**Cordless robotic pool cleaner**

**Who and why**
- Owners of private pools want floor, walls and waterline scrubbed and filtered without a cable in the water.
- A pool-care brand sells it; a contract moulder with its own assembly hall makes 30,000 a year.

**Performance**
- Runs 3.5 hours on one charge, walls included, drawing at most 110 W.
- Travels at 10 m/min or more.
- Draws at least 13 m³/h from the floor. Holds 2.8 litres of debris and stops grains of 200 µm.
- Climbs walls where friction is only 0.3.

**Size and handling**
- At most 550 × 450 × 300 mm and 13.5 kg dry.
- One gloved hand lifts it: opening at least 120 × 30 mm, 220 N while still full of water. It drains while it hangs.
- Survives being set down hard on its end: 600 N.
- A full filter (1.5 kg wet) lifts out without tools; allow a 45 N pull.
- Worn scrubbing surfaces change without tools. A dealer clears the pump with one screwdriver.

**Environment and safety**
- Chlorinated or salt water, sand, sun. IP68, with sealed parts good for 5 m of water.
- A 12 mm test finger reaches no spinning blade, even with the filter out.
- A stop for storage that cuts power without software.

**Must fit**
- The brand's battery pack: 25.2 V, 10.4 Ah, 197 × 55 × 73 mm, 1.42 kg, with a reed contact on its protection switch.
- The brand's 29.4 V, 2.5 A charger, through its keyed two-pole M16 panel socket.

**Cost and making**
- Factory cost at most €320, pack included, for a €1,100 shelf price.
- No mould may have more than four slides. Tooling money is tight, so shapes should be shared where they can.

**Design reasoning**

The wall sets the hardest conditions. With friction at 0.3, the robot must weigh almost nothing under water and something must press it on. The heaviest loads come from elsewhere: 220 N at the grip, 300 N on each side when it lands on its end, and 0.5 bar on everything sealed.

**Staying on the wall**

I let the hull flood and seal only what must stay dry. A dry hull about 268 × 364 mm in plan would carry 0.098 m² × 50 kPa = 4.9 kN on its floor at 5 m; a box round the given pack carries 0.54 kN on its floor. Seven closed-cell floats then bring the weight under water down to about 3 N, an estimate still to be tested.

The pump supplies the press. An upright axial impeller, 71 mm across, draws through the floor and throws the jet out of the top, so the reaction pushes the robot onto whatever it drives on. A second thruster would do this too, but costs another sealed motor. I expect 17 m³/h against 8 kPa, which is 0.0047 m³/s × 8,000 Pa = 38 W in the water, and 13 N of thrust. The motor gives 0.25 N·m at 3,000 rpm, or 78 W. At that power, holding 3 N needs a friction of 3/13 = 0.23; the brief's 110 W limit raises it to 0.28.

For running gear I compare four bare wheels with two tracks. With axles 307 mm apart and the floor 13 mm up, bare wheels ground on any crest with a radius under about 307²/(8 × 13) − 87 = 820 mm. A track carries the robot between the wheels as well, backed by a skid on each side panel, and takes the drive to the rear wheel. The tracks are TPU, moulded short and stretched on by 8 mm, which gives 24 N in each run. Slots let the rear axles back another 4 mm when the tracks grow.

**Two gearmotors for four jobs**

Two tracks and two brush halves could have four gearmotors. At €320 with a battery inside I allow two. Each lies in a sealed can inside its own brush roller, which leaves the hull to the filter, battery and pump. The motor turns the roller directly at 66 rpm and the front wheel through 3:1 spur gears at 22 rpm. The track moves 40 × 12.8 mm per turn, so it travels at 11.3 m/min.

A pinion meshing straight with the wheel gear would turn the brush backwards and sweep dirt away from the inlet, so an idler sits between them. The fins reach 1.4 mm under the treads and outrun the floor by about 8 m/min, toward the inlet.

Traction can't use much torque. Even at a friction of 0.8, 13 N of thrust and 3 N of weight give 12.8 N of pull on the floor: 6.4 N × 0.0865 m = 0.55 N·m a side, or 0.18 N·m at the motor. Its 1.2 N·m leaves about 1 N·m for brush and track losses. The gears still have to take the full 3.2 N·m (three times 1.2, less a tenth for losses): 3.2/0.030 = 107 N on teeth 12 mm wide of module 2, about 14 MPa in the acetal idler, and 26 MPa at the 6 N·m peak.

The pinion is metal-injection-moulded 316 stainless, because its teeth, two journals, a hexagon for the roller and a flatted bore come in one piece. It floats on the motor shaft, so the shaft passes torque only. Plain acetal bores carry it on both sides of its teeth.

All four wheels are the same acetal moulding on plastic bushes, so the rear ones have gear bosses they don't use. Their 316 axles are headed and turned. On a hard landing 300 N acts 32 mm out from the shoulder, on a journal 11.9 mm thick: 300 × 32/165 = 58 MPa, against a yield of about 205 MPa. The thread behind the shoulder is thinner and relies on wide washers to take the moment, so it has to be tested.

**Keeping 5 m of water out**

The pack's size fixes one sealed box. I use the same moulding again for the electronics, which saves a mould. Both are flame-retardant PC-ABS with 3.5 mm walls. The long wall spans 70.5 mm between floor and flange: 0.75 × 0.05 × (70.5/3.5)² = 15 MPa. A silicone cord of 3.5 mm closes to 2.7 mm when the cover's bosses meet the box's flange, so the screws can't over-squeeze it.

The pump can stands on the electronics cover, and its wires never enter the water. Lip seals close the three motor shafts. Every other lead ends in a sealed, keyed M12 or M8 plug on that cover, so the box is wired, shut and tested alone. Most leads run along the side walls, with slack for mating.

For the storage stop, a magnet in a rubber plug under the battery works a reed contact in the pack, which opens the pack's protection switch.

**Dirt in, dirt out**

The inlet is a slot of 140 × 28 mm under a silicone flap. An eighth of the flow leaks in at the lid's seam, so about 15 m³/h comes through the slot, at 1.1 m/s. The polypropylene basket has six walls. I run its slots along x or y only, whichever suits each wall better, so four slides form them all. About 380 cm² of open slot lies behind 180 µm cloth.

A hinged lid held by magnets uncovers the basket. Each finned TPU brush sheet wraps round its roller and locks by tabs, so the owner can change it in the robot. For the pump, the dealer takes out the basket, undoes the inflow guard's two screws, slides the cowl forward and off, and undoes the flow guide's four. All six take the same driver.

**Moulding and closing it up**

At 30,000 a year nearly every plastic piece is injection moulded, with 0.6° of draft on most deep walls. The chassis is PC-ABS for toughness. The visible white and black pieces are mostly ASA, for sun and chlorine, and the lid is PC. Gaskets and flaps are silicone; foam pads and filter cloth are die-cut.

The motor cans, battery and control unit are closed on the bench. The chassis gets its axles and the brush drive first, then the floats, basket and shell, then gears, wheels, tracks and side panels. The bottom cover, carrying battery, electronics and pump, comes last. Its plugs are mated under the hull, and eight screws hold it. Battery service reverses that last step.

**Against the brief**

- Size: met, 495 × 395 × 265 mm over fins, wheel caps and lid stripe.
- Mass: met, 12 kg dry.
- Speed: met on the floor, 11.3 m/min at rated motor speed; slower on walls, where the climbing speed has to be worked out and the buyer asked whether 10 m/min applies.
- Power: missed as drawn. Pump, both gearmotors and electronics at rated current take 5.4 A × 25.2 V = 136 W, so the driver board must cap the total at 110 W by slowing the pump; the model doesn't have that limit yet. The expected average is 75 W, as the pump runs slower still on the floor. On walls the gearmotors' 35 W and the electronics' 3 W then leave the pump 72 of its 98 W, which still give about 13 N × (72/98)^(2/3) = 10.6 N of thrust, so merely holding on then needs a friction of 3/10.6 = 0.28. Drag adds to that on the way up, so the robot climbs slowly, which is to be tested at 110 W.
- Run time: to be tested. 262 Wh/75 W = 3.5 h, with no margin.
- Flow: missed for now; about 15 m³/h expected at the inlet at full pump speed, less at the lower speed used on the floor. There 13 m³/h would take 98 W × (13/15)³ = 64 W and leave both gearmotors and the electronics 11 W of the average 75 W, against 38 W at rated current, and less still because walls take up to 110 W. Impeller and duct, which put only 38 of the shaft's 78 W into the water, must be reworked for less loss, and flow and run time then measured together. The model below doesn't have that rework; it and the buyer's answer on walls must be settled before release.
- Debris: volume met, about 3.1 litres. Grains of 200 µm missed: the cloth's pores are 180 µm, but a gap of about 0.5 mm between inlet collar and basket leads round it and needs a seal.
- Wall: to be tested with an empty basket. Missed with a basket full of sand, which needs more friction. The 3 N is a small difference between weight and lift, so each extra 100 g adds up to 1 N. The control program therefore takes the walls first, and the manual has the owner empty the basket before each run; will the buyer accept wall climbing on those conditions?
- Grip: opening met, 165 × 36 mm at its narrowest. The 220 N lift is to be tested.
- Draining: to be tested; four flaps sit in the rear wall, the lowest place when it hangs.
- Hard landing: the axle's journal holds by the sum above; its thread and the moulded wall round it are to be tested.
- Filter: tool-free removal met. At 45 N each latch arm sees 22.5 N/17 mm² = 1.3 MPa, and the handle's bar at most 45 N × 89 mm/4/41 mm³ = 24 MPa, against a yield of about 30 MPa; the latches' hold is to be tested.
- Brush change without tools: provided for, handling to be tested. Pump with one screwdriver: met.
- IP68 and 5 m: to be tested, above all the cover with its eleven sockets.
- Chlorine, salt, sand and sun: not shown. Chlorine attacks acetal, so wheels, gears and bearings need ageing tests, as do the lid in sun and the shaft seals in grit.
- Test finger: met. Guard slots are 7.5 mm wide, the gap between duct and pump can is 11 mm, and grille openings are at most 6 mm.
- Stop without software: provided for. The magnet stays 10 mm below the inside of the battery box, so its hold on the reed contact is to be tested.
- Pack: fit not shown. At the pack's lower end the box is only 0.1 mm larger than its 197 × 55 mm, less than moulding tolerance, so the box must grow.
- Charger socket: met, the keyed two-pole M16 is fitted.
- Slides: met, four at most.
- Cost: not costed. Parts, moulds and assembly must be priced against the €320 before release. Two gearmotors, one box moulding used twice and one wheel used four times serve it.

design.py (build123d, millimetres) builds the pieces and their assembly, and ends with product, the parts list, where each made piece names the folder of its shop programs. Its other words: bodies: what moves as one, the first standing still; joins: how the copies of a body hold; joints: a tree, each at 0 in the pose drawn; after: joints that move first; holds_by: the pair that keeps a setting, or hand, or load; stops: copies that meet at the end of a range; couples: gears, screws, belts and cables; rolls: how it runs on the floor; cables: drawn only; order: each copy with the way it comes from, and how far; show: about six seconds of the product at work; comes_out: pulls right out; along: threaded on before the wire is fixed; limbs: a latch, tab or flap that bends as part of its piece; yearly: how many are made in a year; spec: the ratings, loads, sizes and flows of such a product; drives: what moves each axis; tools: tool points with their payload. Part 1 of 4:

FILE: design.py
"""Cordless tracked pool cleaner. x: across, y: to the rear, z: up; the origin lies on the floor under the front axle.
Pieces that turn about a cross axis are drawn along their own z, which counts from the robot's centre plane."""
import math
from functools import cache

from build123d import *


DRAFT, WALL = 0.6, 3.5
SIDES = (-1, 1)
UP, DOWN, FRONT, REAR = (0, 0, 1), (0, 0, -1), (0, -1, 0), (0, 1, 0)
CUT = Mode.SUBTRACT
PILOT = {2.2: 1.7, 2.9: 2.3, 3.5: 2.7, 4.2: 3.3}  # cored holes for ISO 7049 thread-forming screws
CLEAR = {2.2: 2.5, 2.9: 3.3, 3.5: 3.9, 4.2: 4.6}

# Tracks and wheels
TRACK_R, WHEEL_R, BELT = 86.5, 80, 3
TRACK_X, TRACK_BEVEL = (153.6, 194), 7
TRACK_SHORT = 4  # the track is moulded so much shorter than the wheelbase: stretched on by 8 mm, it pulls 24 N in each run
TAKE_UP = 4  # slots let the rear axles go back by this, for a track that has grown by another 8 mm
WHEEL_RIBS, STRAIGHT_RIBS = 40, 24
TRACK_PITCH = 2 * math.pi * (WHEEL_R + BELT / 2) / WHEEL_RIBS
AXLE_Z, WHEELBASE = TRACK_R, STRAIGHT_RIBS * TRACK_PITCH
AXLES = (0, WHEELBASE)
LUG_X, LUG_H, LUG_PLAY = (157.3, 187.2), 5, 0.7  # the track's inner teeth, between wheel flange and disc
WHEEL_X, WEB_X, RIM_R = (154, 190), (167.5, 171), 74.6
HUB_D, HUB_X, HUB_KEY = 20, (143, 183), (14, 4)  # the keys' outer radius and width
WHEEL_TURN, SPOKES = 117, range(8, 368, 60)
DISC_R, DISC_X, DISC_FACE = 79.5, 195, 193.4
DISC_SCREWS, CAP_HOOKS, DISC_SEAT = (31, -30), (48, -12), 186  # radius and angle, under the cap's arms
CAP_ARM = [(26, 2), (68.5, 0), (56, -16)]  # radius and angle
CAP_CREST = [(14, -14), (38, -13), (31, -26)]
CAP_X = 197.5
BUSH, BUSH_FLANGE, BUSH_SEAT = (12, 14, 10), (20, 1), 13.92  # flanged plastic bushes, wetted by the pool's water
AXLE_D, AXLE_THREAD, AXLE_PITCH, AXLE_TAP, AXLE_DRILL = 11.9, 10, 1.5, (5, 12), (4.2, 16)
AXLE_START, AXLE_NECK, AXLE_SEAT, AXLE_SHOULDER, AXLE_END = 114.5, 131.5, 139, 142, 184.5
AXLE_COLLAR_D, AXLE_FLATS, AXLE_SHOULDER_D, WIDE_WASHER = 18.6, 16, 15, (10.5, 30, 2.5)
AXLE_RING, AXLE_RING_TOP, AXLE_RIB_R = (20, 23), 149, 64  # ring and ribs round each rear axle, on which it is set down

# Gear train behind each front wheel: 3 to 1, with an idler so that brush and track turn the same way.
# The acetal teeth bear 14 MPa at the rated torque and 26 at the peak
MODULE, BACKLASH = 2, 0.4
PINION_Z, IDLER_Z, GEAR_Z = 10, 13, 30
SHIFTS = {PINION_Z: 0.35, IDLER_Z: 0.15, GEAR_Z: -0.15}
GEAR_X, GEAR_WEB, GEAR_SCREW_R = (138, 150), 3.2, 19
TRAIN_ANGLE, IDLER_REACH, ROLLER_REACH = 217, 43, 66.9
COVER_X, COVER_POSTS, COVER_SEAT, COVER_END, IDLER_PIN = (150.3, 153.3), (28, 26.5), 141, (73, 21), (6, 24)
PIN_ROOM = 0.6  # behind the idler's pin, for its length tolerance
# The pinion runs in two plain bores, one on each side of its teeth: in the bearing plate and in the gear cover
JOURNALS, JOURNAL_PLAY, PINION_X = (15, 12), 0.2, (130, 137.7)
EAR_X, PLATE_R, PLATE_BUSH, PLATE_SCREW = 137.4, 29.5, (20, 131), (20, -23)  # the screw's radius, and its angle from the train


def polar(r, angle):
    return r * math.cos(math.radians(angle)), r * math.sin(math.radians(angle))


def on_train(reach, aside=0):
    """y and z of a place on the line from the front axle to the brush axis."""
    (y, z), (dy, dz) = polar(reach, TRAIN_ANGLE), polar(aside, TRAIN_ANGLE + 90)
    return y + dy, AXLE_Z + z + dz


# Brush rollers, with a gearmotor in a sealed can inside each. The fins' circle reaches 0.8 under the treads as moulded, and 1.4
# once the sheet (60 Shore A) is stretched round its roller, by 2 per cent: the floor bends each fin back as it passes
ROLLER = on_train(ROLLER_REACH)
BRUSH_R, SLEEVE_R, FINS, FIN_T, FIN_BEVEL = 47, 34.3, 24, (1.7, 1), 8
BRUSH_SEAM, SEAM_FINS = 1.5, 22  # the sheet's seam, and the angle between the fins beside it
BRUSH_TABS, TAB_SLOT, TAB_BARB = (32, 70, 108), (7.4, 16), 1.2
ROLLER_X, ROLLER_D, ROLLER_BORE, ROLLER_FLANGE, ROLLER_HUB = (4.2, 129.2), 63.8, 56.2, 2, 119
HEX = 12.5
SUPPORT_T, SUPPORT_HUB, SUPPORT_STEP, LEAD_SLOT = 4.2, (40, 16.6), (42, 9), 11.5  # diameter and reach of hub and step
SUPPORT_SCREWS, SUPPORT_PEGS, SUPPORT_PEG_D = (27, 76), (62, 86), 4.4
CAN_SCREW_X, CAN_BAND_D, CAN_SEAT, ROLLER_SEAT = 6.6, 48, 44.9, 57.9
BIG_BEARING, BIG_BEARING_X = (45, 58, 7), 11  # size 6809 in plastic, shut in between two shoulders; it bears about 5 N
MOTOR_X, MOTOR_D, MOTOR_SPIGOT, MOTOR_PCD, MOTOR_END = (28, 108), 36, 22, 28, 129  # 36 mm planetary gearmotor
NOSE_T, SHAFT_D, SHAFT_FLAT, SPIGOT_H, SEAL = 4, 8, 3, 2, (16, 5)  # both kinds of motor
COUPLING_PLAY = 0.3  # the gearmotor's shaft has two flats and floats in the pinion: it passes torque only
MOTOR_HEAD, PUMP_HEAD = (5.5, 3), (7, 4)  # screw heads on the motors' faces take the torque in blind pockets
PLUG_D, PLUG_X, PLUG_RING, PLUG_CUP = 36.4, (17, 19.5), (36, 2.5), (14, 7)  # the lead is potted in the cup
MOTOR_LEAD, SENSOR_LEAD, BATTERY_LEAD = 4.5, 3, 5.5
HOOK, HOOK_RAMP = (6, 1.5, 9.5, 0.7), 0.45  # snap hooks of caps and bands: width, thickness, length and barb

# Chassis
TUB_X, FLOOR_Z, TUB_Y = (130, 134), (13, 17), (14, 378)
# Chassis and shell close the room that the pump sucks from: foam tape lies between their rims
LAND_Z, LAND_NOTCH, LAND_REAR, LAND_R, LAND_X = 156.5, (90, 146.6), 118, 78, 133
TAPE_W, TAPE, TAPE_GAP = 6, 4, 2.7
TUB_REAR_TOP, TUB_WALL, EAR_R, COLLAR_TOP = LAND_REAR - TAPE_GAP, 3.8, 32.5, 30
TUB_SIDE = [(351, FLOOR_Z[0]), (378, 38), (378, LAND_Z), (-4, LAND_Z),
            (-50, 139), (-71, 105), (-71, 60), (-62, 30), (-44, FLOOR_Z[0])]  # y, z
LEDGE_Z, SHELL_SCREW_X, SHELL_SCREWS_Y = (143, 146), 144, (56, 176, 253)
HATCH_Y, HATCH_X, HATCH_LAP, HATCH_RIM = 186, 129.9, 11.5, 3.2  # the bottom cover
HATCH_SCREWS = [(45, 192), (124, 203), (124, 272), (124, 338)]
INLET_Y, INLET = 122, (140, 28)
DRAINS, DRAIN_STUDS, STRIP_Y, STRIP_STUDS = (36, 243), (15, -19), 152, (-90, -30, 30, 90)
TAIL_DRAINS, TAIL_DRAIN_Z, TAIL_SEAT = (-69, -23, 23, 69), 65, 0.9  # in the rear wall, lowest when it hangs by its grip
DRAIN_FLAP, DRAIN_SLOT = (42, 48, 1.5), (6, 28)
PORT, PORT_D, STORAGE_PLUG = (-107, 72), 16, (14.4, 7)  # x, z in the rear wall; the plug's socket under the battery
# Seven floats: under water the robot weighs about 3 N, lies level and rights itself
FOAM_X, FOAM_Y, FOAM_Z, FOAM_WING = (100.4, 120), (34, 180), (60, 155.6), [(100.4, 98), (52, 42), (52, 34)]
SIDE_FOAM = [(54, 159), (54, 151), (72, 130), (83, 104), (84, 64.4), (204, 64.4), (213, 76.4), (223, 76.4), (224, 104), (235, 130),
             (253, 151), (253, 159)]
SIDE_FOAM_X, WHEEL_FOAM_R, WHEEL_FOAM_X = (151, 180.8), (12, 70.5), (171, 190.2)
REAR_FOAM, REAR_FOAM_Y, FOAM_PEGS, FOAM_PEG = (90, 54, 34), -11, (-28, 28), (4.6, 16)  # on the battery cover
WELL_X, WELL_Y, WELL_TOP, WELL_WALL = 98, (102, 182.3), 125, 4.2  # the walls round the basket
TUB_RIBS = (84, 120, 158, 196, 243), (24, 52, 88, 118)  # y and z of the ribs behind the side panels
# y, z of the side sensors and of their leads' way through the side walls; x, z in the front wall; x, y on the touch board
SIDE_LEAD, SIDE_WAY, NOSE_LEAD, TOUCH_LEAD = (109, 130), (208, 104), (121.5, 124), (60, 7.5)
LANE_X = 125  # the leads run back between floats and side walls
TOUCH_HOLE, SIDE_HOLE, NOSE_HOLE, MOTOR_HOLE = 6, 11, 13.5, 20.5  # the last three pass a plug, and slit grommets close them
NOSE_PAIR, MOTOR_PAIR = 1.8, 2.5  # half the pitch of a pair of leads
# A shelf from ear to ear over the front axles' nuts, and a gusset under each, brace the ears and the front wall
SHELF_Y, SHELF_Z, GUSSET_X, GUSSET_Y, GUSSET_Z, BRACE_T = -12, 102, 90, -10, 71, 2.8
BAFFLE_WALL, BAFFLE_END = 3, SHELF_Y - 1
PROBE, PROBE_BOSS, PROBE_THREAD, PROBE_NECK = (98, -21, 102), (12, 5), 10, 6  # x, y and seat of the water probes

# White shell
NOSE_R, SHELL_X, DECK_Z, BROW_Z, DECK_BLEND = 82.5, 152.5, 161, 88, 5
CHEEK_X, CHEEK_Y, CHEEK_WALL, CHEEK_DEPTH, STEP_X, STEP_Z = 138.3, -43, 2, 18, 129, 81
DECK = [(-80, 108, 138), (-12, 133, DECK_Z), (410, 133, DECK_Z)]  # y, half width and height of the sunk deck
GRIP_X, GRIP_Y, GRIP_Z, GRIP_BLEND = 84, (-55, -16), 126, 3
EYE_X, EYE_Z, EYE_Y, EYE = 108, 123.7, -61, (31, 14.5)
EYE_SCREWS, EYE_SCREW_Y, EYE_TOP, EYE_EAR = (-12, 12), -38, 133.5, 2.5
SENSOR = (30, 13, 10)
LENS = [(104, -4), (116, 31.5)]
LENS_Z, TOUCH_Y = (159.6, 162), 14
TOUCH, TOUCH_Z, TOUCH_FLOOR, TOUCH_WALL, TOUCH_SCREW_X = (168, 22), 155.4, 149.8, 2.4, 79
SEAM_Y, SEAM_LEAN = 176, 8
SEAM_GAPS = [(100, 0.6), (238, 0.6), (252, 2.1), (320, 2.1)]  # height and gap: wide only where the lid swings past the cowl
HUMP_TOP, COWL_TOP, PUMP_Y = 232, 260.5, 248
GRILLE_R, GRILLE_PITCH, GRILLE_BAR, GRILLE_Z = 27, 6, 1.4, 255.6
# The cowl hangs by four screw heads in keyholes, and hooks on the inflow cover lock it. To clear the impeller: basket out, inflow
# cover off (two screws), cowl forward and up, flow guide out
COWL_SCREWS, COWL_STUD, COWL_HEAD, COWL_SLIDE, STUD_Z = [(66, 222), (58, 266)], 5.6, 10, 12, HUMP_TOP - WALL - 0.2
COWL_HOOK, MAGNET_AT, MAGNET = 3.2, (114, 104), (10, 3)
GUARD_Y, GUARD_SCREW, GUARD_TOP, GUARD_STRIP = 189.5, (70, 173.5), 238, (95, 193)
# Outlines of hump, cowl and lid: height at y = 0, rise for each mm of y, and half an outline (x, y) from the centre line outward
HUMP = [(140, 0, [(0, 360), (72, 355), (115, 333), (130, 285), (135, 215), (137, 150)]),
        (161, 0, [(0, 349), (66, 345), (107, 323), (124, 279), (131, 215), (134, 150)]),
        (182, 0, [(0, 331), (54, 327), (91, 308), (110, 269), (122, 215), (129, 150)]),
        (206, 0, [(0, 312), (44, 308), (76, 292), (96, 260), (110, 215), (121, 150)]),
        (HUMP_TOP, 0, [(0, 302), (38, 298), (68, 283), (87, 255), (99, 215), (108, 150)])]
COWL = [(HUMP_TOP, -1, 2.6, 0), (243, 1.5, 2.5, 1), (252, 7.5, 1.8, 1.9), (258, 17, 0.9, 2.5),
        (COWL_TOP, 30, 0, 2.7)]  # height, inset from the hump's top; inset and drop of the inside
LID_FOOT = [(0, 32), (55, 32), (98, 32), (114, 36), (121, 56), (129, 102), (133, 150), (134, 215)]
LID = {"foot": (DECK_Z, 0, LID_FOOT),
       "rim": (163.5, 0, LID_FOOT),
       "flare": (161.5, 0.1, [(0, 35), (48, 36), (84, 43), (102, 56), (112, 77), (122, 112), (128, 155), (128, 215)]),
       "waist": (160, 0.25, [(0, 36), (36, 39), (65, 50), (86, 68), (101, 92), (113, 125), (120, 165), (120, 215)]),
       "crease": (180, 0.36, [(0, 16), (31, 20), (58, 34), (79, 55), (94, 83), (103, 121), (102, 165), (90, 215)]),
       "swell": (184.5, 0.42, [(0, 18), (29, 22), (54, 36), (74, 57), (88, 84), (96, 120), (92, 165), (72, 215)]),
       "step": (187, 0.47, [(0, 22), (27, 26), (50, 39), (68, 60), (80, 86), (86, 120), (81, 165), (56, 215)]),
       "crown": (205, 0.47, [(0, 24), (26, 28), (47, 41), (63, 61), (73, 87), (78, 120), (69, 165), (42, 215)])}
LID_INSIDE = {"foot": (3, 2.8, 2), "rim": (3.2, 2.8, 2), "flare": (3.6, 2.6, 2.2),
              "waist": (4.6, 2.6, 1.8), "crease": (3.8, 3.2, 0),
              "swell": (2.6, 2.4, 1.4), "step": (2.8, 2.4, 1.2), "crown": (2.8, 3.2, 0)}  # inset at the front and at the rear, drop
ROOF = [(10, 193), (24, 205), (40, 216), (66, 231), (112, 252), (156, 261.5), (190, 261.2), (225, 257)]  # y, z on the centre line
SPINE = [(31, 9.6, 231.5), (42, 9.4, 238.5), (62, 8.8, 246.5), (94, 7.6, 255),
         (130, 6.5, 260.5), (166, 5.8, 263)]  # y, half width, top
STRIPE_T, SPINE_WALL, SPINE_NOSE = 2, 2.5, 6
STRIPE_PEGS, STRIPE_PEG_D, STRIPE_PEG_HEAD = (52, 96, 140), 3, (5, 1.8)  # heat-staked
HINGE, BAR_X, BAR_Y, BAR_Z, LID_SWING = (180.4, 255.8), 50, 170, (249, 263), 120
HINGE_HOLES = (4, 4.3)  # for 4 mm half-grooved pins: the grooves bite in the cowl, the plain half runs in the lid

# Side panels (y, z)
PANEL_X, PANEL_Z, BAND_X, PANEL_END = (189.5, 193), (7.5, 165.3), (191, 193.2), (43, 12)  # the slanted corners: y and size
SIDE_WINDOW, WINDOW_GROOVE = (32, 19), (0.9, 0.6)
SKID_X, SKID_Y, SKID_Z, SKID_T = 158, 50, 11.8, 2.1  # backs the track's lower run between the wheels
BAND_UPPER = [(20, 175), (128, 175), (150, 165.3), (168, 157), (226, 114), (262, 90)]
BAND_LOWER = [(290, 4), (229, 29), (206, 77), (184, 108), (158, 120.5), (20, 120.5)]
PANEL_SCREWS, PANEL_SEAT, PANEL_STRUT = [(143, 133), (219, 69)], 143, (120, 52)
BAND_HOOKS = [(74, 150, 90), (178, 132, 90), (232, 38, 270)]  # y, z and the way the barb points

# Filter basket, 3.2 litres
BASKET = [(46, 48), (96, 106), (96, 167)]
BASKET_Z, BASKET_WALL, CHIMNEY_Z = (20, 207), 2.4, 52
SLOT, SLOT_PITCH, SLOT_ROWS, MESH_T = 10, 13, [(62, 125), (130, 192)], 0.3
FLAP, FLAP_HOLE, FLAP_ROOT = (INLET[0] + 14, INLET[1] + 24, 1.5), 3.5, 18.5
SEAT_BARS, SEAT_BAR = (-43.5, -14.5, 14.5, 43.5), (2.4, 8)  # under the flap, so that it spans 27 mm only
# Two latch arms hold the cover; a finger lifts each off its nub with about 5 N
LATCH_Y, LATCH_W, LATCH_T, LATCH_Z, LATCH_TAB, NUB = 136.5, 22, 2, 182, (105, 169), (12, 1.4, 5)
HANDLE, HANDLE_Y, HANDLE_TOP = (96, 20), 122, 247.6  # the shut lid holds the basket down by it
FLAP_PEGS, FLAP_PEG_D, FLAP_PEG_HEAD = (-56, 0, 56), 3.4, (5.6, 1.2)  # heat-staked

# Two sealed boxes of one moulding: electronics under the pump, battery at the rear
CONTROL_Y, BATTERY_Y = 243, 330
BOX, BOX_FLOOR, BOX_RIM, BOX_FLANGE, FLANGE = (197, 55), (10, 13), 96, (83.5, 87), (228, 86)
BOX_SCREWS = [(x, s * 37.4) for x in (-90, -30, 30, 90) for s in SIDES] + [(s * 108.4, 0) for s in SIDES]
BOX_FEET = [(a * 70, b * 16) for a in SIDES for b in SIDES]
GASKET_CORD, GASKET_GAP, GASKET_GROOVE, RING_T, RING_SEAT = 3.5, 2.7, 4.6, 1.5, 1.2  # 23 per cent of squeeze, 0.8 mm
COVER_Z = FLOOR_Z[1] + BOX_RIM + GASKET_GAP
COVER_TOP = COVER_Z + WALL
BATTERY_GLAND, BATTERY_VENT, GLAND_HIGH = (58, 0), (-58, 0), 22
# Each lead ends in a sealed, keyed plug, M12 or M8 to IEC 61076-2. The sockets are fitted from inside the control cover, so the
# box is wired, shut and tested on its own. Thread in the cover, the plug's thread, its diameter and its length
BIG_PLUG, SMALL_PLUG, SOCKET_HIGH = (16, 12, 14.5, 36), (10, 8, 10, 28), 11
PANEL_PITCH = {16: 1.5, 10: 0.75}
ANGLED_PLUG = (30, 18)  # the battery's: where its lead leaves, in y and z
MOTOR_PORTS, BATTERY_PORT = [(s * 58, -13.5) for s in SIDES], (58, 13.5)
SENSOR_PORTS = [(80, -17.5), (72.5, 0), (89, 0), (80, 17.5)]  # front sensor, probe, side sensor; touch board or charger
BOARD_T, BOARD_SEAT, MAIN_BOARD, DRIVER_BOARD, DRIVER_DROP = 1.6, 19, (186, 50), (146, 50), 30
MAIN_SCREWS = [(a * 88, b * 20.5) for a in SIDES for b in SIDES]
DRIVER_SCREWS = [(a * 44, b * 20.5) for a in SIDES for b in SIDES]
MAIN_SOCKETS, DRIVER_SOCKETS = [(77, -12), (77, 12), (88, -7), (88, 7)], [(-63, -11), (63, -11), (59, 14)]
KEYS, KEY_PAD = [(x, -6) for x in (-66, -54, -14, 16)], (7, 7, 4)  # conductive sponge takes each key up to the lens
LINK = (-59, 13)  # the flat cable's socket on both boards
WIRE_LOOP = 50  # slack in each wire to the main board: the cover is held beside its box while that board is screwed down
PACK_TOP, PAD = 92, (40, 44, 10)

# Pump: about 17 cubic metres an hour against 8 kPa, 38 W in the water of 78 at the shaft, and 13 N of thrust; an eighth of it
# comes in at the lid's seam. With 3 N of weight under water the tracks hold on a wall from a friction of 0.25
PUMP_MOTOR_Z, PUMP_MOTOR_D, PUMP_SPIGOT, PUMP_PCD, PUMP_END = (128, 193), 57, 25, 40, 221  # 57 mm brushless motor
PUMP_RING, PUMP_FLANGE, PUMP_FLANGE_Z, PUMP_SCREW_R, LEG_R = (60, 3), 81, COVER_TOP + 10, 41, 47
RING_GAP = 0.8 * PUMP_RING[1]
MOTOR_PAD, MOTOR_STOP = (30, 54, 12), 0.6  # foam presses the motor into its can, and a collar stands this far under it
IMPELLER_R, IMPELLER_Z, BLADES, BLADE_SWEEP, BLADE_PITCH = 35.5, (210, 229), 3, 88, (30, 52)  # pitch at the two edges
BLADE_T = (1.1, 2.2, 2.7, 2.7, 2.3, 1.7, 1)  # at the root, from leading to trailing edge
# The duct's lip stands 11 from the motor's can: no finger passes
DUCT = [(40, 204), (36.5, 213), (36.2, 231), (GRILLE_R + 1.2, 246), (GRILLE_R + 1, 252.1)]  # inside radius, z
DUCT_SEAL = (54, 66, 5)  # the duct's rim butts on a foam ring under the grille, and may stand 1.5 off centre


# Features that many pieces share
def lean(length, draft=DRAFT):
    return length * math.tan(math.radians(draft))


def rod(at, way, d, length, draft=0):
    """A round pin from at along way; with draft it narrows toward its end."""
    plane = Plane(origin=at, z_dir=way)
    return Solid.make_cone(d / 2, d / 2 - lean(length, draft), length,
                           plane) if draft else Solid.make_cylinder(d / 2, length, plane)


def brick(x, y, z):
    (x0, x1), (y0, y1), (z0, z1) = sorted(x), sorted(y), sorted(z)
    return Solid.make_box(x1 - x0, y1 - y0, z1 - z0, Plane(origin=(x0, y0, z0)))


def polygon(points, r=0):
    """A flat face; r rounds every corner, or each by its own radius."""
    corners = list(zip(points, r if isinstance(r, list) else [r] * len(points)))
    if sum(a[0] * b[1] - a[1] * b[0] for a, b in zip(points, [*points[1:], points[0]])) < 0:
        corners.reverse()
    face = Face(Wire.make_polygon([point for point, _ in corners]))
    for point, radius in corners:
        if radius:
            face = face.fillet_2d(radius, [face.vertices().sort_by_distance(Vector(point))[0]])
    return face


def oblong(w, h, r=0, at=(0, 0)):
    return polygon([(at[0] + a * w / 2, at[1] + b * h / 2) for a, b in ((-1, -1), (1, -1), (1, 1), (-1, 1))], r)


def prism(face, start, end, draft=0, plane=Plane.XY):
    """The face, drawn on the plane, raised from one level to another; with draft it narrows toward the second."""
    way = Vector(0, 0, abs(end - start))
    solid = Solid.extrude_taper(face, way, draft) if draft else Solid.extrude(face, way)
    return (solid if end > start else solid.mirror(Plane.XY)).transform_shape(plane.offset(start).reverse_transform)


def turned(points, at=(0, 0, 0), way=UP):
    """The outline (radius, height) turned about an axis."""
    solid = Solid.revolve(Face(Wire.make_polygon([(r, 0, z) for r, z in points])), 360, Axis.Z)
    return solid.transform_shape(Plane(origin=at, z_dir=way).reverse_transform)


def rib(a, b, root, tip, t=2, plane=Plane.XY):
    """A drafted rib from a to b that is t thick at its root."""
    (ax, ay), (bx, by) = a, b
    length = math.hypot(bx - ax, by - ay)
    nx, ny = (ay - by) / length * t / 2, (bx - ax) / length * t / 2
    return prism(polygon([(ax - nx, ay - ny), (bx - nx, by - ny), (bx + nx, by + ny), (ax + nx, ay + ny)]), root, tip, DRAFT, plane)


def pilot(at, way, size, depth):
    r = PILOT[size] / 2 + 0.05
    return turned([(0, -0.5), (r + 0.4, -0.5), (r + 0.4, 0), (r, 0.4), (r - lean(depth), depth), (0, depth)], at, way)


def bosses(tips, way, size, length, depth):
    """Screw bosses with cored holes, in the piece that is being built; way points from tip to root."""
    add([rod(tip, way, 2.1 * size + 0.4, length, -DRAFT) for tip in tips])
    add([pilot(tip, way, size, depth) for tip in tips], mode=CUT)


def hook():
    """A snap hook under z = 0, with its barb along x. It holds about 25 N; the barb's ramp lets the piece be pried off."""
    wide, t, length, barb = HOOK
    catch = -length - HOOK_RAMP
    side = polygon([(-t - 0.15, 0.5), (0, 0.5), (0, -length), (barb, catch),
                    (barb, catch - 0.4), (-0.3, catch - 2), (0.1 - t, catch - 2)])
    return prism(side, -wide, wide, plane=Plane.XZ) & prism(oblong(10, wide), 0.5, catch - 3, DRAFT)


def hook_relief():
    """The draft of the slide that forms the barb."""
    return prism(polygon([(0, 0), (0, -0.5), (30, -0.5), (30, lean(30, 0.7))]), -3.5, 3.5, plane=Plane.XZ)


def hook_slot(wall=0):
    """The way for a hook; with a wall, the socket round it, on whose end the barb catches."""
    wide, t, length, barb = HOOK
    plan = oblong(t + barb + 0.4 + 2 * wall, wide + 0.4 + 2 * wall, at=((-t - barb) / 2, 0))
    return prism(plan, -0.5 if wall else 0.5, -length - (0.06 if wall else 1), DRAFT)


def quarters(r, angle=45):
    return [polar(r, angle + 90 * k) for k in range(4)]


def star(arm):
    return [polar(r, angle - 120 * k) for k in range(3) for r, angle in arm]


def thirds(r, angle=0):
    return [polar(r, angle + 120 * k) for k in range(3)]


def both(half):
    """A symmetric outline from its right half."""
    return [*half, *((-x, y) for x, y in half[::-1] if x)]


def gear_outline(teeth, grow):
    """Involute teeth, 20 degrees, with rounded roots, larger all round by grow; one tooth points along x."""
    pitch, alpha, shift = MODULE * teeth / 2, math.radians(20), SHIFTS[teeth]
    base, tip, root = pitch * math.cos(alpha), pitch + MODULE * (1 + shift) + grow, pitch - MODULE * (1.25 - shift) + grow
    involute = lambda r: math.tan(a := math.acos(min(base / r, 1))) - a
    half = lambda r: math.degrees((MODULE * (math.pi / 2 + 2 * shift * math.tan(alpha)) - BACKLASH / 2) / (2 * pitch)
                                  + involute(pitch) - involute(r) + grow / base)
    foot, step, edges = root + 0.3 * MODULE, 360 / teeth, []
    radii = [base + (tip - base) * f for f in (0, 0.15, 0.4, 0.7, 1)]
    for mid in (k * step for k in range(teeth)):
        rise, fall, following = mid - half(base), mid + half(base), mid + step - half(base)
        edges += [Edge.make_line(polar(foot, rise), polar(base, rise)),
                  Edge.make_spline([Vector(polar(r, mid - half(r))) for r in radii]),
                  Edge.make_three_point_arc(*(polar(tip, mid + s * half(tip)) for s in (-1, 0, 1))),
                  Edge.make_spline([Vector(polar(r, mid + half(r))) for r in radii[::-1]]),
                  Edge.make_line(polar(base, fall), polar(foot, fall)),
                  Edge.make_three_point_arc(polar(foot, fall), polar(root, mid + step / 2), polar(foot, following))]
    return Wire(edges)


def toothed(teeth, start, end):
    """The teeth narrow toward the end by their draft. The idler's run against the others', so that the flanks bear over their width."""
    middle = sum(GEAR_X) / 2
    return Solid.make_loft([gear_outline(teeth, math.copysign(lean(z - middle, 0.7), way)).moved(Pos(0, 0, z))
                            for z, way in ((start, 1), (end, -1))], True)


def flatted(d, flat, z0, z1, draft=0, sides=(1,)):
    """A round with flats, as on the motors' shafts; with draft it widens downward from these sizes."""
    wider = lean(z1 - z0, draft)
    flats = [prism(polygon([(s * (flat + wider), z0), (s * d, z0), (s * d, z1), (s * flat, z1)]), -d, d, plane=Plane.XZ) for s in sides]
    return rod((0, 0, z0), UP, d + 2 * wider, z1 - z0, draft).cut(*flats)


def hexagon(flats):
    return polygon([polar(flats / math.sqrt(3), 60 * k) for k in range(6)])


def stadium(r):
    """The tracks' outline, about both axles (y, z)."""
    with BuildSketch() as sketch:
        with Locations((WHEELBASE / 2, AXLE_Z)):
            SlotCenterToCenter(WHEELBASE, 2 * r)
    return sketch.face()


def inset(row, front, rear=None, drop=0):
    """A row of hump, cowl or lid, moved inward and down."""
    z, rise, half = row
    rear, moved = front if rear is None else rear, []
    way = 1 if half[-1][1] > half[0][1] else -1
    for k, (x, y) in enumerate(half):
        a, b = half[k - 1] if k else (-half[1][0], half[1][1]), half[min(k + 1, len(half) - 1)]
        inward = Vector(a[1] - b[1], b[0] - a[0]).normalized() * way * (front + (rear - front) * min(k / (len(half) - 3), 1))
        moved.append((x + inward.X, y + inward.Y * (k < len(half) - 1)))
    return z - drop, rise, moved


def hoop(row):
    z, rise, half = row
    points = [Vector(x, y, z + rise * y) for x, y in [*((-x, y) for x, y in half[:0:-1]), *half]]
    return Wire([Edge.make_spline(points), Edge.make_line(points[-1], points[0])])


def skin(*bands):
    """A solid through rows, smooth within each band and creased between bands."""
    lofts = [Solid.make_loft([hoop(row) for row in band], len(band) == 2) for band in bands]
    return lofts[0].fuse(*lofts[1:]).solid() if lofts[1:] else lofts[0]


def behind_seam(gap=0):
    """All that lies behind the leaning seam between lid and body."""
    at = lambda z: (SEAM_Y + gap + lean(z - DECK_Z, SEAM_LEAN), z)
    return prism(polygon([at(100), (500, 100), (500, 320), at(320)]), -220, 220, plane=Plane.YZ)


def land_side(gap=0):
    """All that lies more than gap under the shell's sealing land (y, z)."""
    with BuildSketch() as side:
        add(stadium(LAND_R - gap))
        add(polygon([(-120, 0), (WHEELBASE, 0), (WHEELBASE, LAND_Z + 9), (-120, LAND_Z + 9)]))
        add(polygon([(-120, 0), (420, 0), (420, LAND_REAR - gap), (-120, LAND_REAR - gap)]))
        add(polygon([(-130, LAND_Z - gap), (420, LAND_Z - gap), (420, 200), (-130, 200)]), mode=CUT)
    return side.face()


def under_land(gap=0):
    """The same across the robot; in front the land dips under the touch board's pocket."""
    x, z = LAND_NOTCH
    notch = prism(polygon(both([(x, z - gap), (x + 20, z + 20 - gap)])), -40, 0, plane=Plane.XZ)
    return prism(land_side(gap), -140, 140, plane=Plane.YZ).cut(notch)


def basket_plan(grow=0):
    face = polygon(both(BASKET), 6)
    return Face(face.outer_wire().offset_2d(grow)) if grow else face


# The outside
def deck_hollow(wall=0):
    """The sunk deck between the two rails, which runs out over the nose."""
    sections = []
    for y, x, z in DECK:
        face = polygon(both([(x + wall * 0.4, z - wall * 1.03), (x + 45 + wall * 0.4, z + 45 - wall * 1.03)]),
                       [10 + wall, 0, 0, 10 + wall])
        sections.append((Plane.XZ.offset(-y) * face).outer_wire())
    return Solid.make_loft(sections, True)


def on_barrel(point):
    return abs(math.hypot(point.Y - min(max(point.Y, 0), WHEELBASE), point.Z - AXLE_Z) - NOSE_R) < 0.01


@cache
def shell_body(wall=0):
    """Barrel, deck and hump as one solid; with a wall, the room inside."""
    rows = [inset(row, wall * 1.2, wall * 1.05, wall * 0.15)
            for row in HUMP[:-1]] + [inset(HUMP[-1], wall * 1.15, wall * 1.1, wall)]
    with BuildPart() as body:
        add(prism(stadium(NOSE_R - wall), -SHELL_X - wall, SHELL_X + wall, plane=Plane.YZ))
        add(deck_hollow(wall), mode=CUT)
        if not wall:
            fillet([e for e in body.edges() if on_barrel(e @ 0.5) and all(abs(v.X) < SHELL_X - 1 for v in e.vertices())],
                   DECK_BLEND)
        hump = skin(rows) & behind_seam(-wall)
        add(hump.cut(brick((-GUARD_STRIP[0], GUARD_STRIP[0]), (100, GUARD_STRIP[1]), (100, DECK_Z))) if wall else hump)
    return body.part


def grip_plan(grow=0):
    return polygon(both([(GRIP_X + grow, GRIP_Y[0] - grow), (GRIP_X + grow, GRIP_Y[1] + grow)]), [r + grow for r in (9, 24, 24, 9)])


def eye_funnel(s, grow=0):
    steps = [(EYE_Y + 3, 0, 0, 0), (EYE_Y - 2, 0, 0, 0), (-NOSE_R - 1, 9, 10.5, -2)]
    return Solid.make_loft([(Plane.XZ.offset(-y) * oblong(EYE[0] + w + 2 * grow, EYE[1] + h + 2 * grow, 2.5 + w / 4,
                                                          (s * EYE_X, EYE_Z + dz))).outer_wire() for y, w, h, dz in steps], True)


def eye_block(s):
    """The wall round a sensor's funnel."""
    sections = []
    for y, half, low in ((EYE_Y, 17.8, 113.8), (-NOSE_R, 22.3, 106.6)):
        corners = [(-half, y, low), (half, y, low), (half + lean(40), y + lean(40), low + 40),
                   (-half - lean(40), y + lean(40), low + 40)]
        sections.append(Wire.make_polygon([(s * EYE_X + x, y, z) for x, y, z in corners]))
    return Solid.make_loft(sections, True)


def lens_plan(grow=0):
    (x0, y0), (x1, y1) = LENS
    return polygon(both([(x0 + grow, y0 - grow), (x1 + grow, y1 + grow)]), [6 + grow, 1, 1, 6 + grow])


def touch_pocket(wall=0):
    return prism(oblong(TOUCH[0] + 3 + 2 * wall, TOUCH[1] + 3 + 2 * wall, 3 + wall, (0, TOUCH_Y)),
                 DECK_Z - (1.5 if wall else -1), TOUCH_FLOOR - wall, 1)


def hump_mouth():
    """The way from the pump up through the top of the hump; the flow guide lifts out through it."""
    return prism(polygon(both([(104, 170), (GUARD_STRIP[0] + 0.5, 197), (88, 200), (46, 200), (46, 291.5)]),
                         [0, 0, 0, 6, 14, 14, 6, 0, 0, 0]), HUMP_TOP + 1, HUMP_TOP - WALL - 0.01, DRAFT)


def cheek_room():
    """The brush's room between the cheeks, which opens forward."""
    return prism(polygon(both([(CHEEK_X, CHEEK_Y - 1), (CHEEK_X + lean(56), CHEEK_Y - 57)])), -10, STEP_Z)


def cheek_wall(s):
    """The wall that turns in beside the brush; it clears the pinion."""
    ring = turned([(NOSE_R - CHEEK_DEPTH, CHEEK_X), (NOSE_R - 1, CHEEK_X), (NOSE_R - 1, CHEEK_X + 2.4),
                   (NOSE_R - CHEEK_DEPTH, CHEEK_X + 2.4)], (0, 0, AXLE_Z), (s, 0, 0))
    return (ring & brick((-200, 200), (-100, CHEEK_Y - 4), (0, STEP_Z))).cut(rod((0, *ROLLER), (s, 0, 0), 32, 200))


def latch_notches(grow=0):
    """Ways for the basket's latches."""
    return prism(oblong(2 * (LATCH_TAB[0] + 2.5 + grow), LATCH_W + 4 + 2 * grow, 3, (0, LATCH_Y)), DECK_Z + 2, DECK_Z - 6, DRAFT)


def keyholes():
    top, low, wide = HUMP_TOP + 1, HUMP_TOP - WALL - 1, COWL_STUD + 0.4
    return [hole for x, y in both(COWL_SCREWS)
            for hole in (prism(oblong(wide, wide + COWL_SLIDE, 2, (x, y - COWL_SLIDE / 2)), top, low, DRAFT),
                         rod((x, y - COWL_SLIDE, top), DOWN, COWL_HEAD + 1, top - low, DRAFT))]


def make_shell():
    mid = prism(stadium(NOSE_R - WALL / 2), -SHELL_X, SHELL_X, plane=Plane.YZ).cut(deck_hollow(WALL / 2))
    with BuildPart() as shell:
        add(shell_body())
        add(shell_body(WALL), mode=CUT)
        # open underside, and the brush opening between the two cheeks
        add(brick((-200, 200), (CHEEK_Y, 420), (-10, AXLE_Z)), mode=CUT)
        opening = polygon(both([(CHEEK_X, -10), (CHEEK_X, STEP_Z), (STEP_X + 1, STEP_Z), (STEP_X - 1, BROW_Z)]),
                          [0, 0, 2, 4, 4, 2, 0, 0])
        add(prism(opening, -CHEEK_Y - 1, 100, plane=Plane.XZ), mode=CUT)
        for s in SIDES:
            add(rod((s * SHELL_X, 0, AXLE_Z), (-s, 0, 0), 2 * (NOSE_R - WALL + lean(18)), 20, DRAFT)
                & brick((-200, 200), (-100, CHEEK_Y), (0, 170)), mode=CUT)
            add(rod((s * SHELL_X, 0, AXLE_Z), (-s, 0, 0), 2 * (NOSE_R - CHEEK_WALL + lean(15)), 15, DRAFT)
                & brick((-200, 200), (-100, CHEEK_Y), (0, STEP_Z - 6)), mode=CUT)
            add(cheek_wall(s))
        add(cheek_room(), mode=CUT)
        # the land that bears on the chassis' seal
        lands = [brick((s * (LAND_X - 2.4), s * (LAND_X + 2.4)), (TUB_Y[0] - 1.2, 390), (100, 170)) for s in SIDES]
        lands.append(prism(oblong(2 * LAND_X, 4.3, at=(0, TUB_Y[0] + 0.9)), DECK_Z, 140, DRAFT))
        add([(land & mid).cut(under_land()) for land in lands])
        rear_land = prism(oblong(2 * LAND_X, 10, at=(0, TUB_Y[1] + 1.4)), LAND_REAR + 14, LAND_REAR, DRAFT) & mid
        add(rear_land.cut(*(under_land() & brick((s * (TUB_X[0] - 0.6), s * 140), (360, 400), (100, 140)) for s in SIDES)))
        # grip slot, behind the front bar
        add(prism(grip_plan(WALL), DECK_Z + 1, GRIP_Z, 2) & mid)
        add(prism(grip_plan(), DECK_Z + 1, GRIP_Z - 1, 2), mode=CUT)
        ramp = shell.faces().sort_by_distance((GRIP_X + 10, -30, DECK_Z - 4))[0]
        fillet(ramp.inner_wires()[0].edges(), GRIP_BLEND)
        # sensor windows
        add([eye_block(s) & mid for s in SIDES])
        add([eye_funnel(s) for s in SIDES], mode=CUT)
        on_eye = lambda p: on_barrel(p) and p.Y < 0 and abs(abs(p.X) - EYE_X) < 22 and abs(p.Z - EYE_Z) < 15
        fillet([e for e in shell.edges() if on_eye(e @ 0.5)], 2)
        bosses([(s * EYE_X + dx, EYE_SCREW_Y, EYE_TOP) for s in SIDES for dx in EYE_SCREWS], UP, 3.5, 17, 14)
        # seat of the touch lens and pocket of its board
        add(touch_pocket(TOUCH_WALL))
        add([touch_pocket(), prism(lens_plan(0.25), LENS_Z[0], DECK_Z + 1)], mode=CUT)
        add(rod((TOUCH_LEAD[0], TOUCH_Y + TOUCH_LEAD[1], TOUCH_FLOOR - 4), UP, TOUCH_HOLE, 5), mode=CUT)
        bosses([(s * TOUCH_SCREW_X, TOUCH_Y, TOUCH_Z) for s in SIDES], DOWN, 2.2, TOUCH_Z - TOUCH_FLOOR + 1, 6)
        # basket well, and the open front of the hump
        add([prism(basket_plan(1.1), DECK_Z + 2, DECK_Z - 6, DRAFT), latch_notches(), hump_mouth()], mode=CUT)
        posts = [(s * GUARD_SCREW[0], GUARD_SCREW[1]) for s in SIDES]
        add([rod((*at, DECK_Z - 1), DOWN, 8.2, 11, DRAFT) for at in posts])
        add([pilot((*at, DECK_Z), DOWN, 3.5, 13) for at in posts], mode=CUT)
        add(keyholes(), mode=CUT)
        # bosses for the chassis under the rails, pockets for the lid's magnets
        bosses([(s * SHELL_SCREW_X, y, LEDGE_Z[1]) for s in SIDES for y in SHELL_SCREWS_Y], UP, 4.2, 20.5, 18)
        seats = [(s * MAGNET_AT[0], MAGNET_AT[1]) for s in SIDES]
        add([rod((*at, DECK_Z - 1), DOWN, MAGNET[0] + 4, 4, DRAFT) for at in seats])
        add([rod((*at, DECK_Z - 1.2), DOWN, MAGNET[0] + 0.1, 5) for at in seats], mode=CUT)
    return shell.part


@cache
def cowl_body(inside=0):
    """With inside 1 the room under the cowl, with 0.5 the middle of its wall."""
    rows = [inset((z, 0, HUMP[-1][2]), by + inside * more, drop=inside * drop) for z, by, more, drop in COWL]
    return skin(rows)


def hinge_bar(wall=0):
    """The raised bar at the cowl's front edge that carries the lid's pins."""
    low, high = BAR_Z
    side = polygon([(BAR_Y + wall, low - wall), (BAR_Y + wall + 0.3, high - wall), (BAR_Y + 20, high - wall),
                    (BAR_Y + 27, COWL_TOP - 1 - wall), (BAR_Y + 27.2, low - wall)],
                   [0, 7 - wall, 5, 0, 0])
    plan = prism(oblong(2 * (BAR_X - 1.5 * wall), 80, at=(0, BAR_Y)), low - wall - 1, high + 1, DRAFT)
    return prism(side, -60, 60, plane=Plane.YZ) & plan


def grille():
    """Openings between concentric rings and staggered spokes."""
    radii, wide = [GRILLE_R - GRILLE_PITCH * k for k in (3, 2, 1, 0)], GRILLE_PITCH - GRILLE_BAR
    with BuildSketch() as openings:
        Circle(radii[0] - GRILLE_PITCH)
        for k, r in enumerate(radii):
            with BuildSketch(mode=Mode.PRIVATE) as gap:
                Circle(r)
                Circle(r - wide, mode=CUT)
                with PolarLocations(r - wide / 2, 4 + 2 * (k > 1), 45 * (k % 2)):
                    Rectangle(GRILLE_PITCH, GRILLE_BAR, mode=CUT)
            add(gap.sketch)
    return openings.sketch


def cowl_blank():
    under = COWL_TOP - COWL[-1][3]
    with BuildPart() as cowl:
        add(cowl_body() & behind_seam())
        add(hinge_bar())
        add(cowl_body(1) & behind_seam(-0.01), mode=CUT)
        add(hinge_bar(2.7) & brick((-60, 60), (150, 192), (240, 270)), mode=CUT)
        add(rod((0, PUMP_Y, under + 1), DOWN, DUCT_SEAL[1] + 0.6, under + 1 - GRILLE_Z, DRAFT))
        add(rod((0, PUMP_Y, COWL_TOP + 0.1), DOWN, 2 * GRILLE_R + 1.6, 0.9, 30), mode=CUT)
        add([prism(face, GRILLE_Z, COWL_TOP, DRAFT).moved(Pos(0, PUMP_Y, 0)) for face in grille().faces()], mode=CUT)
        # beams that take the open lid's push from the hinge bar to the rear screws
        (x, y), web = COWL_SCREWS[1], BAR_Y + 22.6
        add([rib((s * (BAR_X - 2.2), BAR_Y + 17), (s * x, y), COWL_TOP, HUMP_TOP + 10, 2.8) & cowl_body(0.5) for s in SIDES])
        add(rib((-110, web), (110, web), COWL_TOP + 1, HUMP_TOP + 14, 2.8) & cowl_body(0.5).fuse(hinge_bar(1.35)))
        for x, y in both(COWL_SCREWS):
            add([rod((x, y, HUMP_TOP), UP, 7.6, 30, -DRAFT) & cowl_body(0.5), rod((x, y, STUD_Z), UP, COWL_STUD, WALL + 1, -DRAFT)])
            add(pilot((x, y, STUD_Z), UP, 3.5, 28.7), mode=CUT)
        # a second wall for each hinge pin
        add([rib((s * (BAR_X - 8.4), BAR_Y), (s * (BAR_X - 8.4), BAR_Y + 22), BAR_Z[1], BAR_Z[0], 2.8)
             & hinge_bar(1.35) for s in SIDES])
    return cowl.part


def make_cowl():
    with BuildPart() as cowl:
        add(cowl_blank())
        add([rod((s * (BAR_X + 1), *HINGE), (-s, 0, 0), HINGE_HOLES[0], 14) for s in SIDES], mode=CUT)
    return cowl.part


def make_duct_seal():
    with BuildPart() as seal:
        add(washer(*DUCT_SEAL))
    return seal.part


def roof(drop=0):
    """All that lies above the lid's crowned top."""
    sections = []
    for x, fall in ((-120, 1.5), (0, 0), (120, 1.5)):
        line = [Vector(x, y + drop * 0.5 * (y < 120), z - fall - drop * (0.88 if y < 120 else 1)) for y, z in ROOF]
        corners = [line[-1], Vector(x, line[-1].Y, 340), Vector(x, line[0].Y, 340), line[0]]
        sections.append(Wire([Edge.make_spline(line), *(Edge.make_line(a, b) for a, b in zip(corners, corners[1:]))]))
    return Solid.make_loft(sections)


def spine(wall=0):
    sections = []
    for k, (y, half, top) in enumerate([*SPINE, (BAR_Y + 4, *SPINE[-1][1:])]):
        y, half, top = y + wall * (k == 0), half - wall, top - wall * (1 if k else 0.4)
        foot = y - 1.2 * (k == 0)
        sections.append(Wire.make_polygon([(-half - 5, foot, top - 26), (half + 5, foot, top - 26),
                                           (half, y, top), (-half, y, top)]))
    return Solid.make_loft(sections)


def round_spine(wall=0):
    ridge = spine(wall)
    return ridge.fillet(SPINE_NOSE - wall, [e for e in ridge.faces().sort_by(Axis.Y)[0].edges() if abs(e.center().X) > 1])


@cache
def lid_body(inside=0):
    """With inside 1 the room under the lid, with 0.5 the middle of its wall."""
    row = {name: inset(LID[name], *(inside * v for v in LID_INSIDE[name])) for name in LID}
    bands = [("foot", "rim"), ("rim", "flare", "waist"), ("waist", "crease"), ("crease", "swell", "step"), ("step", "crown")]
    with BuildPart() as body:
        add(skin(*([row[name] for name in band] for band in bands)))
        add(roof(inside * WALL), mode=CUT)
        add(round_spine(inside * SPINE_WALL))
    return body.part


def stripe_pegs():
    return [(0, y, spine_top(y)) for y in STRIPE_PEGS]


def spine_top(y):
    (y0, _, z0), (y1, _, z1) = next(pair for pair in zip(SPINE, SPINE[1:]) if pair[1][0] >= y)
    return z0 + (z1 - z0) * (y - y0) / (y1 - y0)


def hinge_notch():
    return prism(oblong(2 * BAR_X + 1.2, 60, 2, (0, BAR_Y + 28.4)), 275, 240, DRAFT)


def seam_room():
    """All that lies behind the lid's rear edge."""
    edge = [(SEAM_Y - gap + lean(z - DECK_Z, SEAM_LEAN), z) for z, gap in SEAM_GAPS]
    return prism(polygon([*edge, (500, edge[-1][1]), (500, edge[0][1])]), -220, 220, plane=Plane.YZ)


def lid_blank():
    with BuildPart() as lid:
        add(lid_body())
        add(lid_body(1), mode=CUT)
        # hinge lugs and magnet seats
        add([prism(oblong(4, 15, at=(s * (BAR_X + 2.7), HINGE[0] - 1)), COWL_TOP - 1, HINGE[1] - 5, DRAFT) for s in SIDES])
        for s in SIDES:
            at = (s * MAGNET_AT[0], MAGNET_AT[1], DECK_Z + 0.3)
            add(rod(at, UP, MAGNET[0] + 3.6, 40, -DRAFT) & lid_body(0.5))
            add([rod(at, UP, MAGNET[0] + 0.1, MAGNET[1]), rod(at, UP, MAGNET[0] - 1.5, 40, DRAFT) & lid_body(1)], mode=CUT)
        add([seam_room(), hinge_notch(), shell_body()], mode=CUT)
        add([rod((x, y, z + 3), DOWN, STRIPE_PEG_D + 0.2, 8) for x, y, z in stripe_pegs()], mode=CUT)
    return lid.part


def make_lid():
    with BuildPart() as lid:
        add(lid_blank())
        add(rod((-BAR_X - 6, *HINGE), (1, 0, 0), HINGE_HOLES[1], 2 * BAR_X + 12), mode=CUT)
    return lid.part


def over_spine(rise):
    """All that lies more than rise above the spine's top."""
    top = spine().faces().sort_by(lambda face: face.center().Z)[-1]
    edge = top.edges().sort_by(lambda e: e.length)[-1]
    line = [Vector(-30, p.Y, p.Z + rise) for p in (edge @ (k / 16) for k in range(17))]
    line.sort(key=lambda p: p.Y)
    line = [line[0] + (line[0] - line[1]) * 0.6, *line]
    corners = [line[-1], Vector(-30, 300, line[-1].Z), Vector(-30, 300, 340),
               Vector(-30, -50, 340), Vector(-30, -50, line[0].Z), line[0]]
    return Solid.extrude(Face(Wire([Edge.make_spline(line), *(Edge.make_line(a, b) for a, b in zip(corners, corners[1:]))])),
                         (60, 0, 0))


def stripe_strip():
    (front, wide, _), (rear, narrow, _) = SPINE[0], SPINE[-1]
    with BuildPart() as stripe:
        add(prism(polygon(both([(wide - 0.2, front - 0.5), (narrow - 0.3, rear - 1)]), [8, 1, 1, 8]), 220, 275))
        add(over_spine(0.03), mode=Mode.INTERSECT)
        add(over_spine(STRIPE_T), mode=CUT)
    return stripe.part


def stripe_head(x, y, z):
    head, high = STRIPE_PEG_HEAD
    return rod((x, y, z - SPINE_WALL - high), UP, head, 6) & spine(SPINE_WALL)


def stripe_blank():
    """As moulded: the pegs are straight, and as much longer as their heads need."""
    with BuildPart() as stripe:
        add(stripe_strip())
        for x, y, z in stripe_pegs():
            length = 1 + SPINE_WALL + stripe_head(x, y, z).volume / (math.pi * STRIPE_PEG_D**2 / 4)
            add(rod((x, y, z + 1), DOWN, STRIPE_PEG_D, length, DRAFT))
    return stripe.part

def make_stripe():
    with BuildPart() as stripe:
        add(stripe_strip())
        add([rod((x, y, z + 1), DOWN, STRIPE_PEG_D, SPINE_WALL + 2.2, DRAFT) for x, y, z in stripe_pegs()])
        add([stripe_head(*at) for at in stripe_pegs()])
    return stripe.part


def make_touch_lens():
    with BuildPart() as lens:
        add(prism(lens_plan(), *LENS_Z, 1))
    return lens.part


def track_places(shift=0):
    """Where the ribs stand, evenly along the belt's middle: a bend's centre or a point between the two, and the outward angle."""
    r, run, count = WHEEL_R + BELT / 2, WHEELBASE - TRACK_SHORT, WHEEL_RIBS // 2 + STRAIGHT_RIBS
    upper = []
    for along in ((k + shift) * (math.pi * r + run) / count for k in range(count)):
        straight = min(max(along - math.pi * r / 2, 0), run)
        upper.append(Location((run / 2 - straight, 0, 0), math.degrees((along - straight) / r)))
    return upper + [Rot(0, 0, 180) * place for place in upper]


def track_loop(r):
    with BuildSketch() as loop:
        SlotCenterToCenter(WHEELBASE - TRACK_SHORT, 2 * r)
    return loop.face()


def make_track():
    inner, outer = TRACK_X
    back = WHEEL_R + BELT
    tread = prism(polygon([(back - 1, -4.1), (TRACK_R, -3), (TRACK_R, 3), (back - 1, 4.1)]), inner, outer) & prism(
        polygon([(back - 2, inner), (back + 0.3, inner), (TRACK_R + 0.3, inner + 0.9),
                 (TRACK_R + 0.3, outer - TRACK_BEVEL - 0.6), (back + 0.3, outer), (back - 2, outer)]), -6, 6, plane=Plane.XZ)
    lug = prism(polygon([(WHEEL_R + 1, -3.5), (WHEEL_R + 1, 3.5), (WHEEL_R - LUG_H, 2.4), (WHEEL_R - LUG_H, -2.4)]), *LUG_X)
    with BuildPart() as track:
        add(prism(track_loop(back), inner, outer))
        add(prism(track_loop(WHEEL_R), inner, outer), mode=CUT)
        add([tread.moved(place) for place in track_places()])
        add([lug.moved(place) for place in track_places(0.5)])
    return track.part


def roller_inside(x):
    return ROLLER_BORE / 2 - lean(x - BIG_BEARING_X - BIG_BEARING[2])


def brush_tab(s, x):
    """A tab on one edge of the sheet; its barb catches inside the roller."""
    edge, side = BRUSH_SEAM / 2, TAB_SLOT[0] / 2 - 0.1
    catch = math.sqrt(roller_inside(x + TAB_SLOT[1] / 2) ** 2 - (side + TAB_BARB) ** 2)
    outline = [(SLEEVE_R - 1, edge), (SLEEVE_R - 1, side), (catch, side), (catch, side + TAB_BARB),
               (catch - 0.6, side + TAB_BARB), (catch - 2.8, edge + 1.6), (catch - 2.8, edge)]
    return prism(polygon([(-r, s * y) for r, y in outline]), x - TAB_SLOT[1] / 2 + 0.3, x + TAB_SLOT[1] / 2 - 0.3)


def make_brush():
    """A finned sheet, wrapped round the roller in the robot: the tabs on both its edges are pushed into the roller's slots,
    and a pull at the seam frees them."""
    start, end, (root, tip) = ROLLER_X[0] + ROLLER_FLANGE, ROLLER_X[1] - 0.2, (t / 2 for t in FIN_T)
    fin = prism(polygon([(SLEEVE_R - 1, -root), (BRUSH_R, -tip), (BRUSH_R, tip), (SLEEVE_R - 1, root)]), start, end) & prism(
        polygon([(SLEEVE_R - 2, start + 0.4), (BRUSH_R + 1, start + 2), (BRUSH_R + 1, end - FIN_BEVEL), (SLEEVE_R - 2, end - 0.4)],
                [0, 4, 4, 0]), -3, 3, plane=Plane.XZ)
    with BuildPart() as brush:
        add(rod((0, 0, start), UP, 2 * SLEEVE_R, end - start))
        add([fin.rotate(Axis.Z, 180 + SEAM_FINS / 2 + k * (360 - SEAM_FINS) / (FINS - 1)) for k in range(FINS)])
        add(rod((0, 0, ROLLER_X[0]), UP, 0.98 * ROLLER_D, 130, DRAFT), mode=CUT)
        add(prism(oblong(BRUSH_R, BRUSH_SEAM, at=(-BRUSH_R / 2, 0)), start, end), mode=CUT)
        add([brush_tab(s, x) for s in SIDES for x in BRUSH_TABS])
    return brush.part


def cap_hooks():
    return [Location((*at, DISC_FACE), turn) for at, turn in zip(thirds(*CAP_HOOKS), (0, 90, 270))]


def make_wheel_disc():
    back, lip = DISC_FACE - 3, LUG_X[1] + LUG_PLAY
    with BuildPart() as disc:
        add(turned([(0, back), (71, back), (74, DISC_X - 2.5), (77, DISC_X - 2.5),
                    (77.2, lip), (DISC_R, lip), (DISC_R - 0.1, DISC_X),
                    (73.5, DISC_X), (70.5, DISC_FACE), (0, DISC_FACE)]))
        fillet(disc.edges().filter_by(GeomType.CIRCLE).group_by(Axis.Z)[-1].sort_by(SortBy.RADIUS)[-1], 1.5)
        # wells for the screws and sockets for the cap's hooks
        add([rod((*at, back + 1), DOWN, 11.6, back + 1 - DISC_SEAT, DRAFT) for at in thirds(*DISC_SCREWS)])
        add([hook_slot(1.8).moved(place) for place in cap_hooks()])
        add([rod((*at, DISC_X), DOWN, 7.8, DISC_X - DISC_SEAT - 2.4, DRAFT) for at in thirds(*DISC_SCREWS)], mode=CUT)
        add([rod((*at, DISC_X), DOWN, CLEAR[3.5], 12) for at in thirds(*DISC_SCREWS)], mode=CUT)
        add([hook_slot().moved(place) for place in cap_hooks()], mode=CUT)
    return disc.part


def make_wheel_cap():
    with BuildPart() as cap:
        add(prism(polygon(star(CAP_ARM)), DISC_FACE, CAP_X - 1.2, 25))
        add(prism(polygon(star(CAP_CREST)), CAP_X - 1.2, CAP_X, 25))
        add([hook_relief().moved(place) for place in cap_hooks()], mode=CUT)
        add([hook().moved(place) for place in cap_hooks()])
    return cap.part


def panel_plan():
    (low, high), (end, slant) = PANEL_Z, PANEL_END
    front = [(end, high), (end - slant, high - slant), (end - slant, low + slant), (end, low)]
    with BuildSketch() as plan:
        add(polygon([*front, *((WHEELBASE - y, z) for y, z in front[::-1])]))
        with Locations(*((y, AXLE_Z) for y in AXLES)):
            Circle(WHEEL_R + 1.2, mode=CUT)
    return plan.face()


def skid():
    """A rail with raised ends just over the lower run's teeth, and its gussets."""
    back, low, high = PANEL_X[0] + 0.5, SKID_Z, SKID_Z + SKID_T
    front = [(SKID_Y + 12, high), (SKID_Y, high + 3), (SKID_Y, low + 3), (SKID_Y + 12, low)]
    rail = prism(polygon([*front, *((WHEELBASE - y, z) for y, z in front[::-1])]), back, SKID_X, DRAFT)
    slope = prism(polygon([(back, low + 1), (back, low + 26), (SKID_X + 2, high), (SKID_X + 2, low + 1)]),
                  0, -WHEELBASE, plane=Plane((0, 0, 0), (0, 0, 1), (-1, 0, 0)))
    gussets = [WHEELBASE / 2 + 40 * k for k in range(-2, 3)]
    return [rail, *(rib((y, low), (y, low + 30), back, SKID_X, SKID_T) & slope for y in gussets)]


def band_plan():
    return polygon(BAND_UPPER + BAND_LOWER, [0, 0, 30, 30, 0, 0, 0, 0, 120, 45, 30, 0])


def band_hooks():
    return [Location((y, z, BAND_X[0]), turn) for y, z, turn in BAND_HOOKS]


def side_panel():
    """The right-hand panel, with the robot's y and z as its x and y."""
    back, face = PANEL_X
    with BuildPart() as panel:
        add(prism(panel_plan(), back, face, 1))
        add(prism(Face(band_plan().outer_wire().offset_2d(0.2)), BAND_X[0], face + 1), mode=CUT)
        # the crease that runs down toward the front wheel
        add(Solid.make_loft([Wire.make_polygon([(y, z + up, face + 0.1), (y, z, face - deep), (y, z - down, face + 0.1)])
                             for y, z, up, down, deep in ((56, 10, 1, 1, 0.05), (228, 34, 16, 5, 1.4))], True), mode=CUT)
        # screw towers, strut, ribs and sockets
        add([rod((*at, back + 1), DOWN, 13.4, back + 1 - PANEL_SEAT, DRAFT) for at in PANEL_SCREWS])
        y, z = PANEL_STRUT
        add([rib((y - dy, z - dz), (y + dy, z + dz), back + 0.5, PANEL_SEAT + 0.1, 2.4) for dy, dz in ((12, 0), (0, 12))])
        add([rib((90, z), (212, z), back + 0.5, back - 7, 1.8) for z in (64, 100)])
        add(skid())
        add([hook_slot(1.8).moved(place) for place in band_hooks()])
        add([rod((*at, face), DOWN, 8.8, face - PANEL_SEAT - 2.5, DRAFT) for at in PANEL_SCREWS], mode=CUT)
        add([rod((*at, face), DOWN, CLEAR[3.5], 60) for at in PANEL_SCREWS], mode=CUT)
        add([hook_slot().moved(place) for place in band_hooks()], mode=CUT)
        add(prism(oblong(SENSOR[0] + 4.2, SENSOR[1] + 4.2, 1, SIDE_LEAD), back - 1, face), mode=CUT)
    return panel.part


def side_band():
    """The right-hand band of infrared-clear plastic, with the side sensor's window and pocket."""
    back, face = BAND_X
    with BuildPart() as band:
        add(prism(band_plan(), back, face))
        add(prism(panel_plan(), back - 1, face + 1), mode=Mode.INTERSECT)
        # the groove round the window runs out at the band's lower edge
        (wide, high), (groove, deep), foot = SIDE_WINDOW, WINDOW_GROOVE, (SIDE_LEAD[0], BAND_LOWER[-1][1])
        outline = oblong(wide, 2 * high, 3, foot).cut(oblong(wide - 2 * groove, 2 * (high - groove), 3 - groove, foot))
        add(prism(outline.face(), face - deep, face + 1), mode=CUT)
        add(prism(oblong(SENSOR[0] + 3.6, SENSOR[1] + 3.6, 1, SIDE_LEAD), back + 0.5, back - 8, DRAFT))
        add(prism(oblong(SENSOR[0] + 0.3, SENSOR[1] + 0.3, at=SIDE_LEAD), back - 9, back, DRAFT), mode=CUT)
        add([hook_relief().moved(place) for place in band_hooks()], mode=CUT)
        add([hook().moved(place) for place in band_hooks()])
    return band.part


def make_right_panel():
    return side_panel()


def make_left_panel():
    return mirror(side_panel(), about=Plane.YZ)


def make_right_band():
    return side_band()


def make_left_band():
    return mirror(side_band(), about=Plane.YZ)
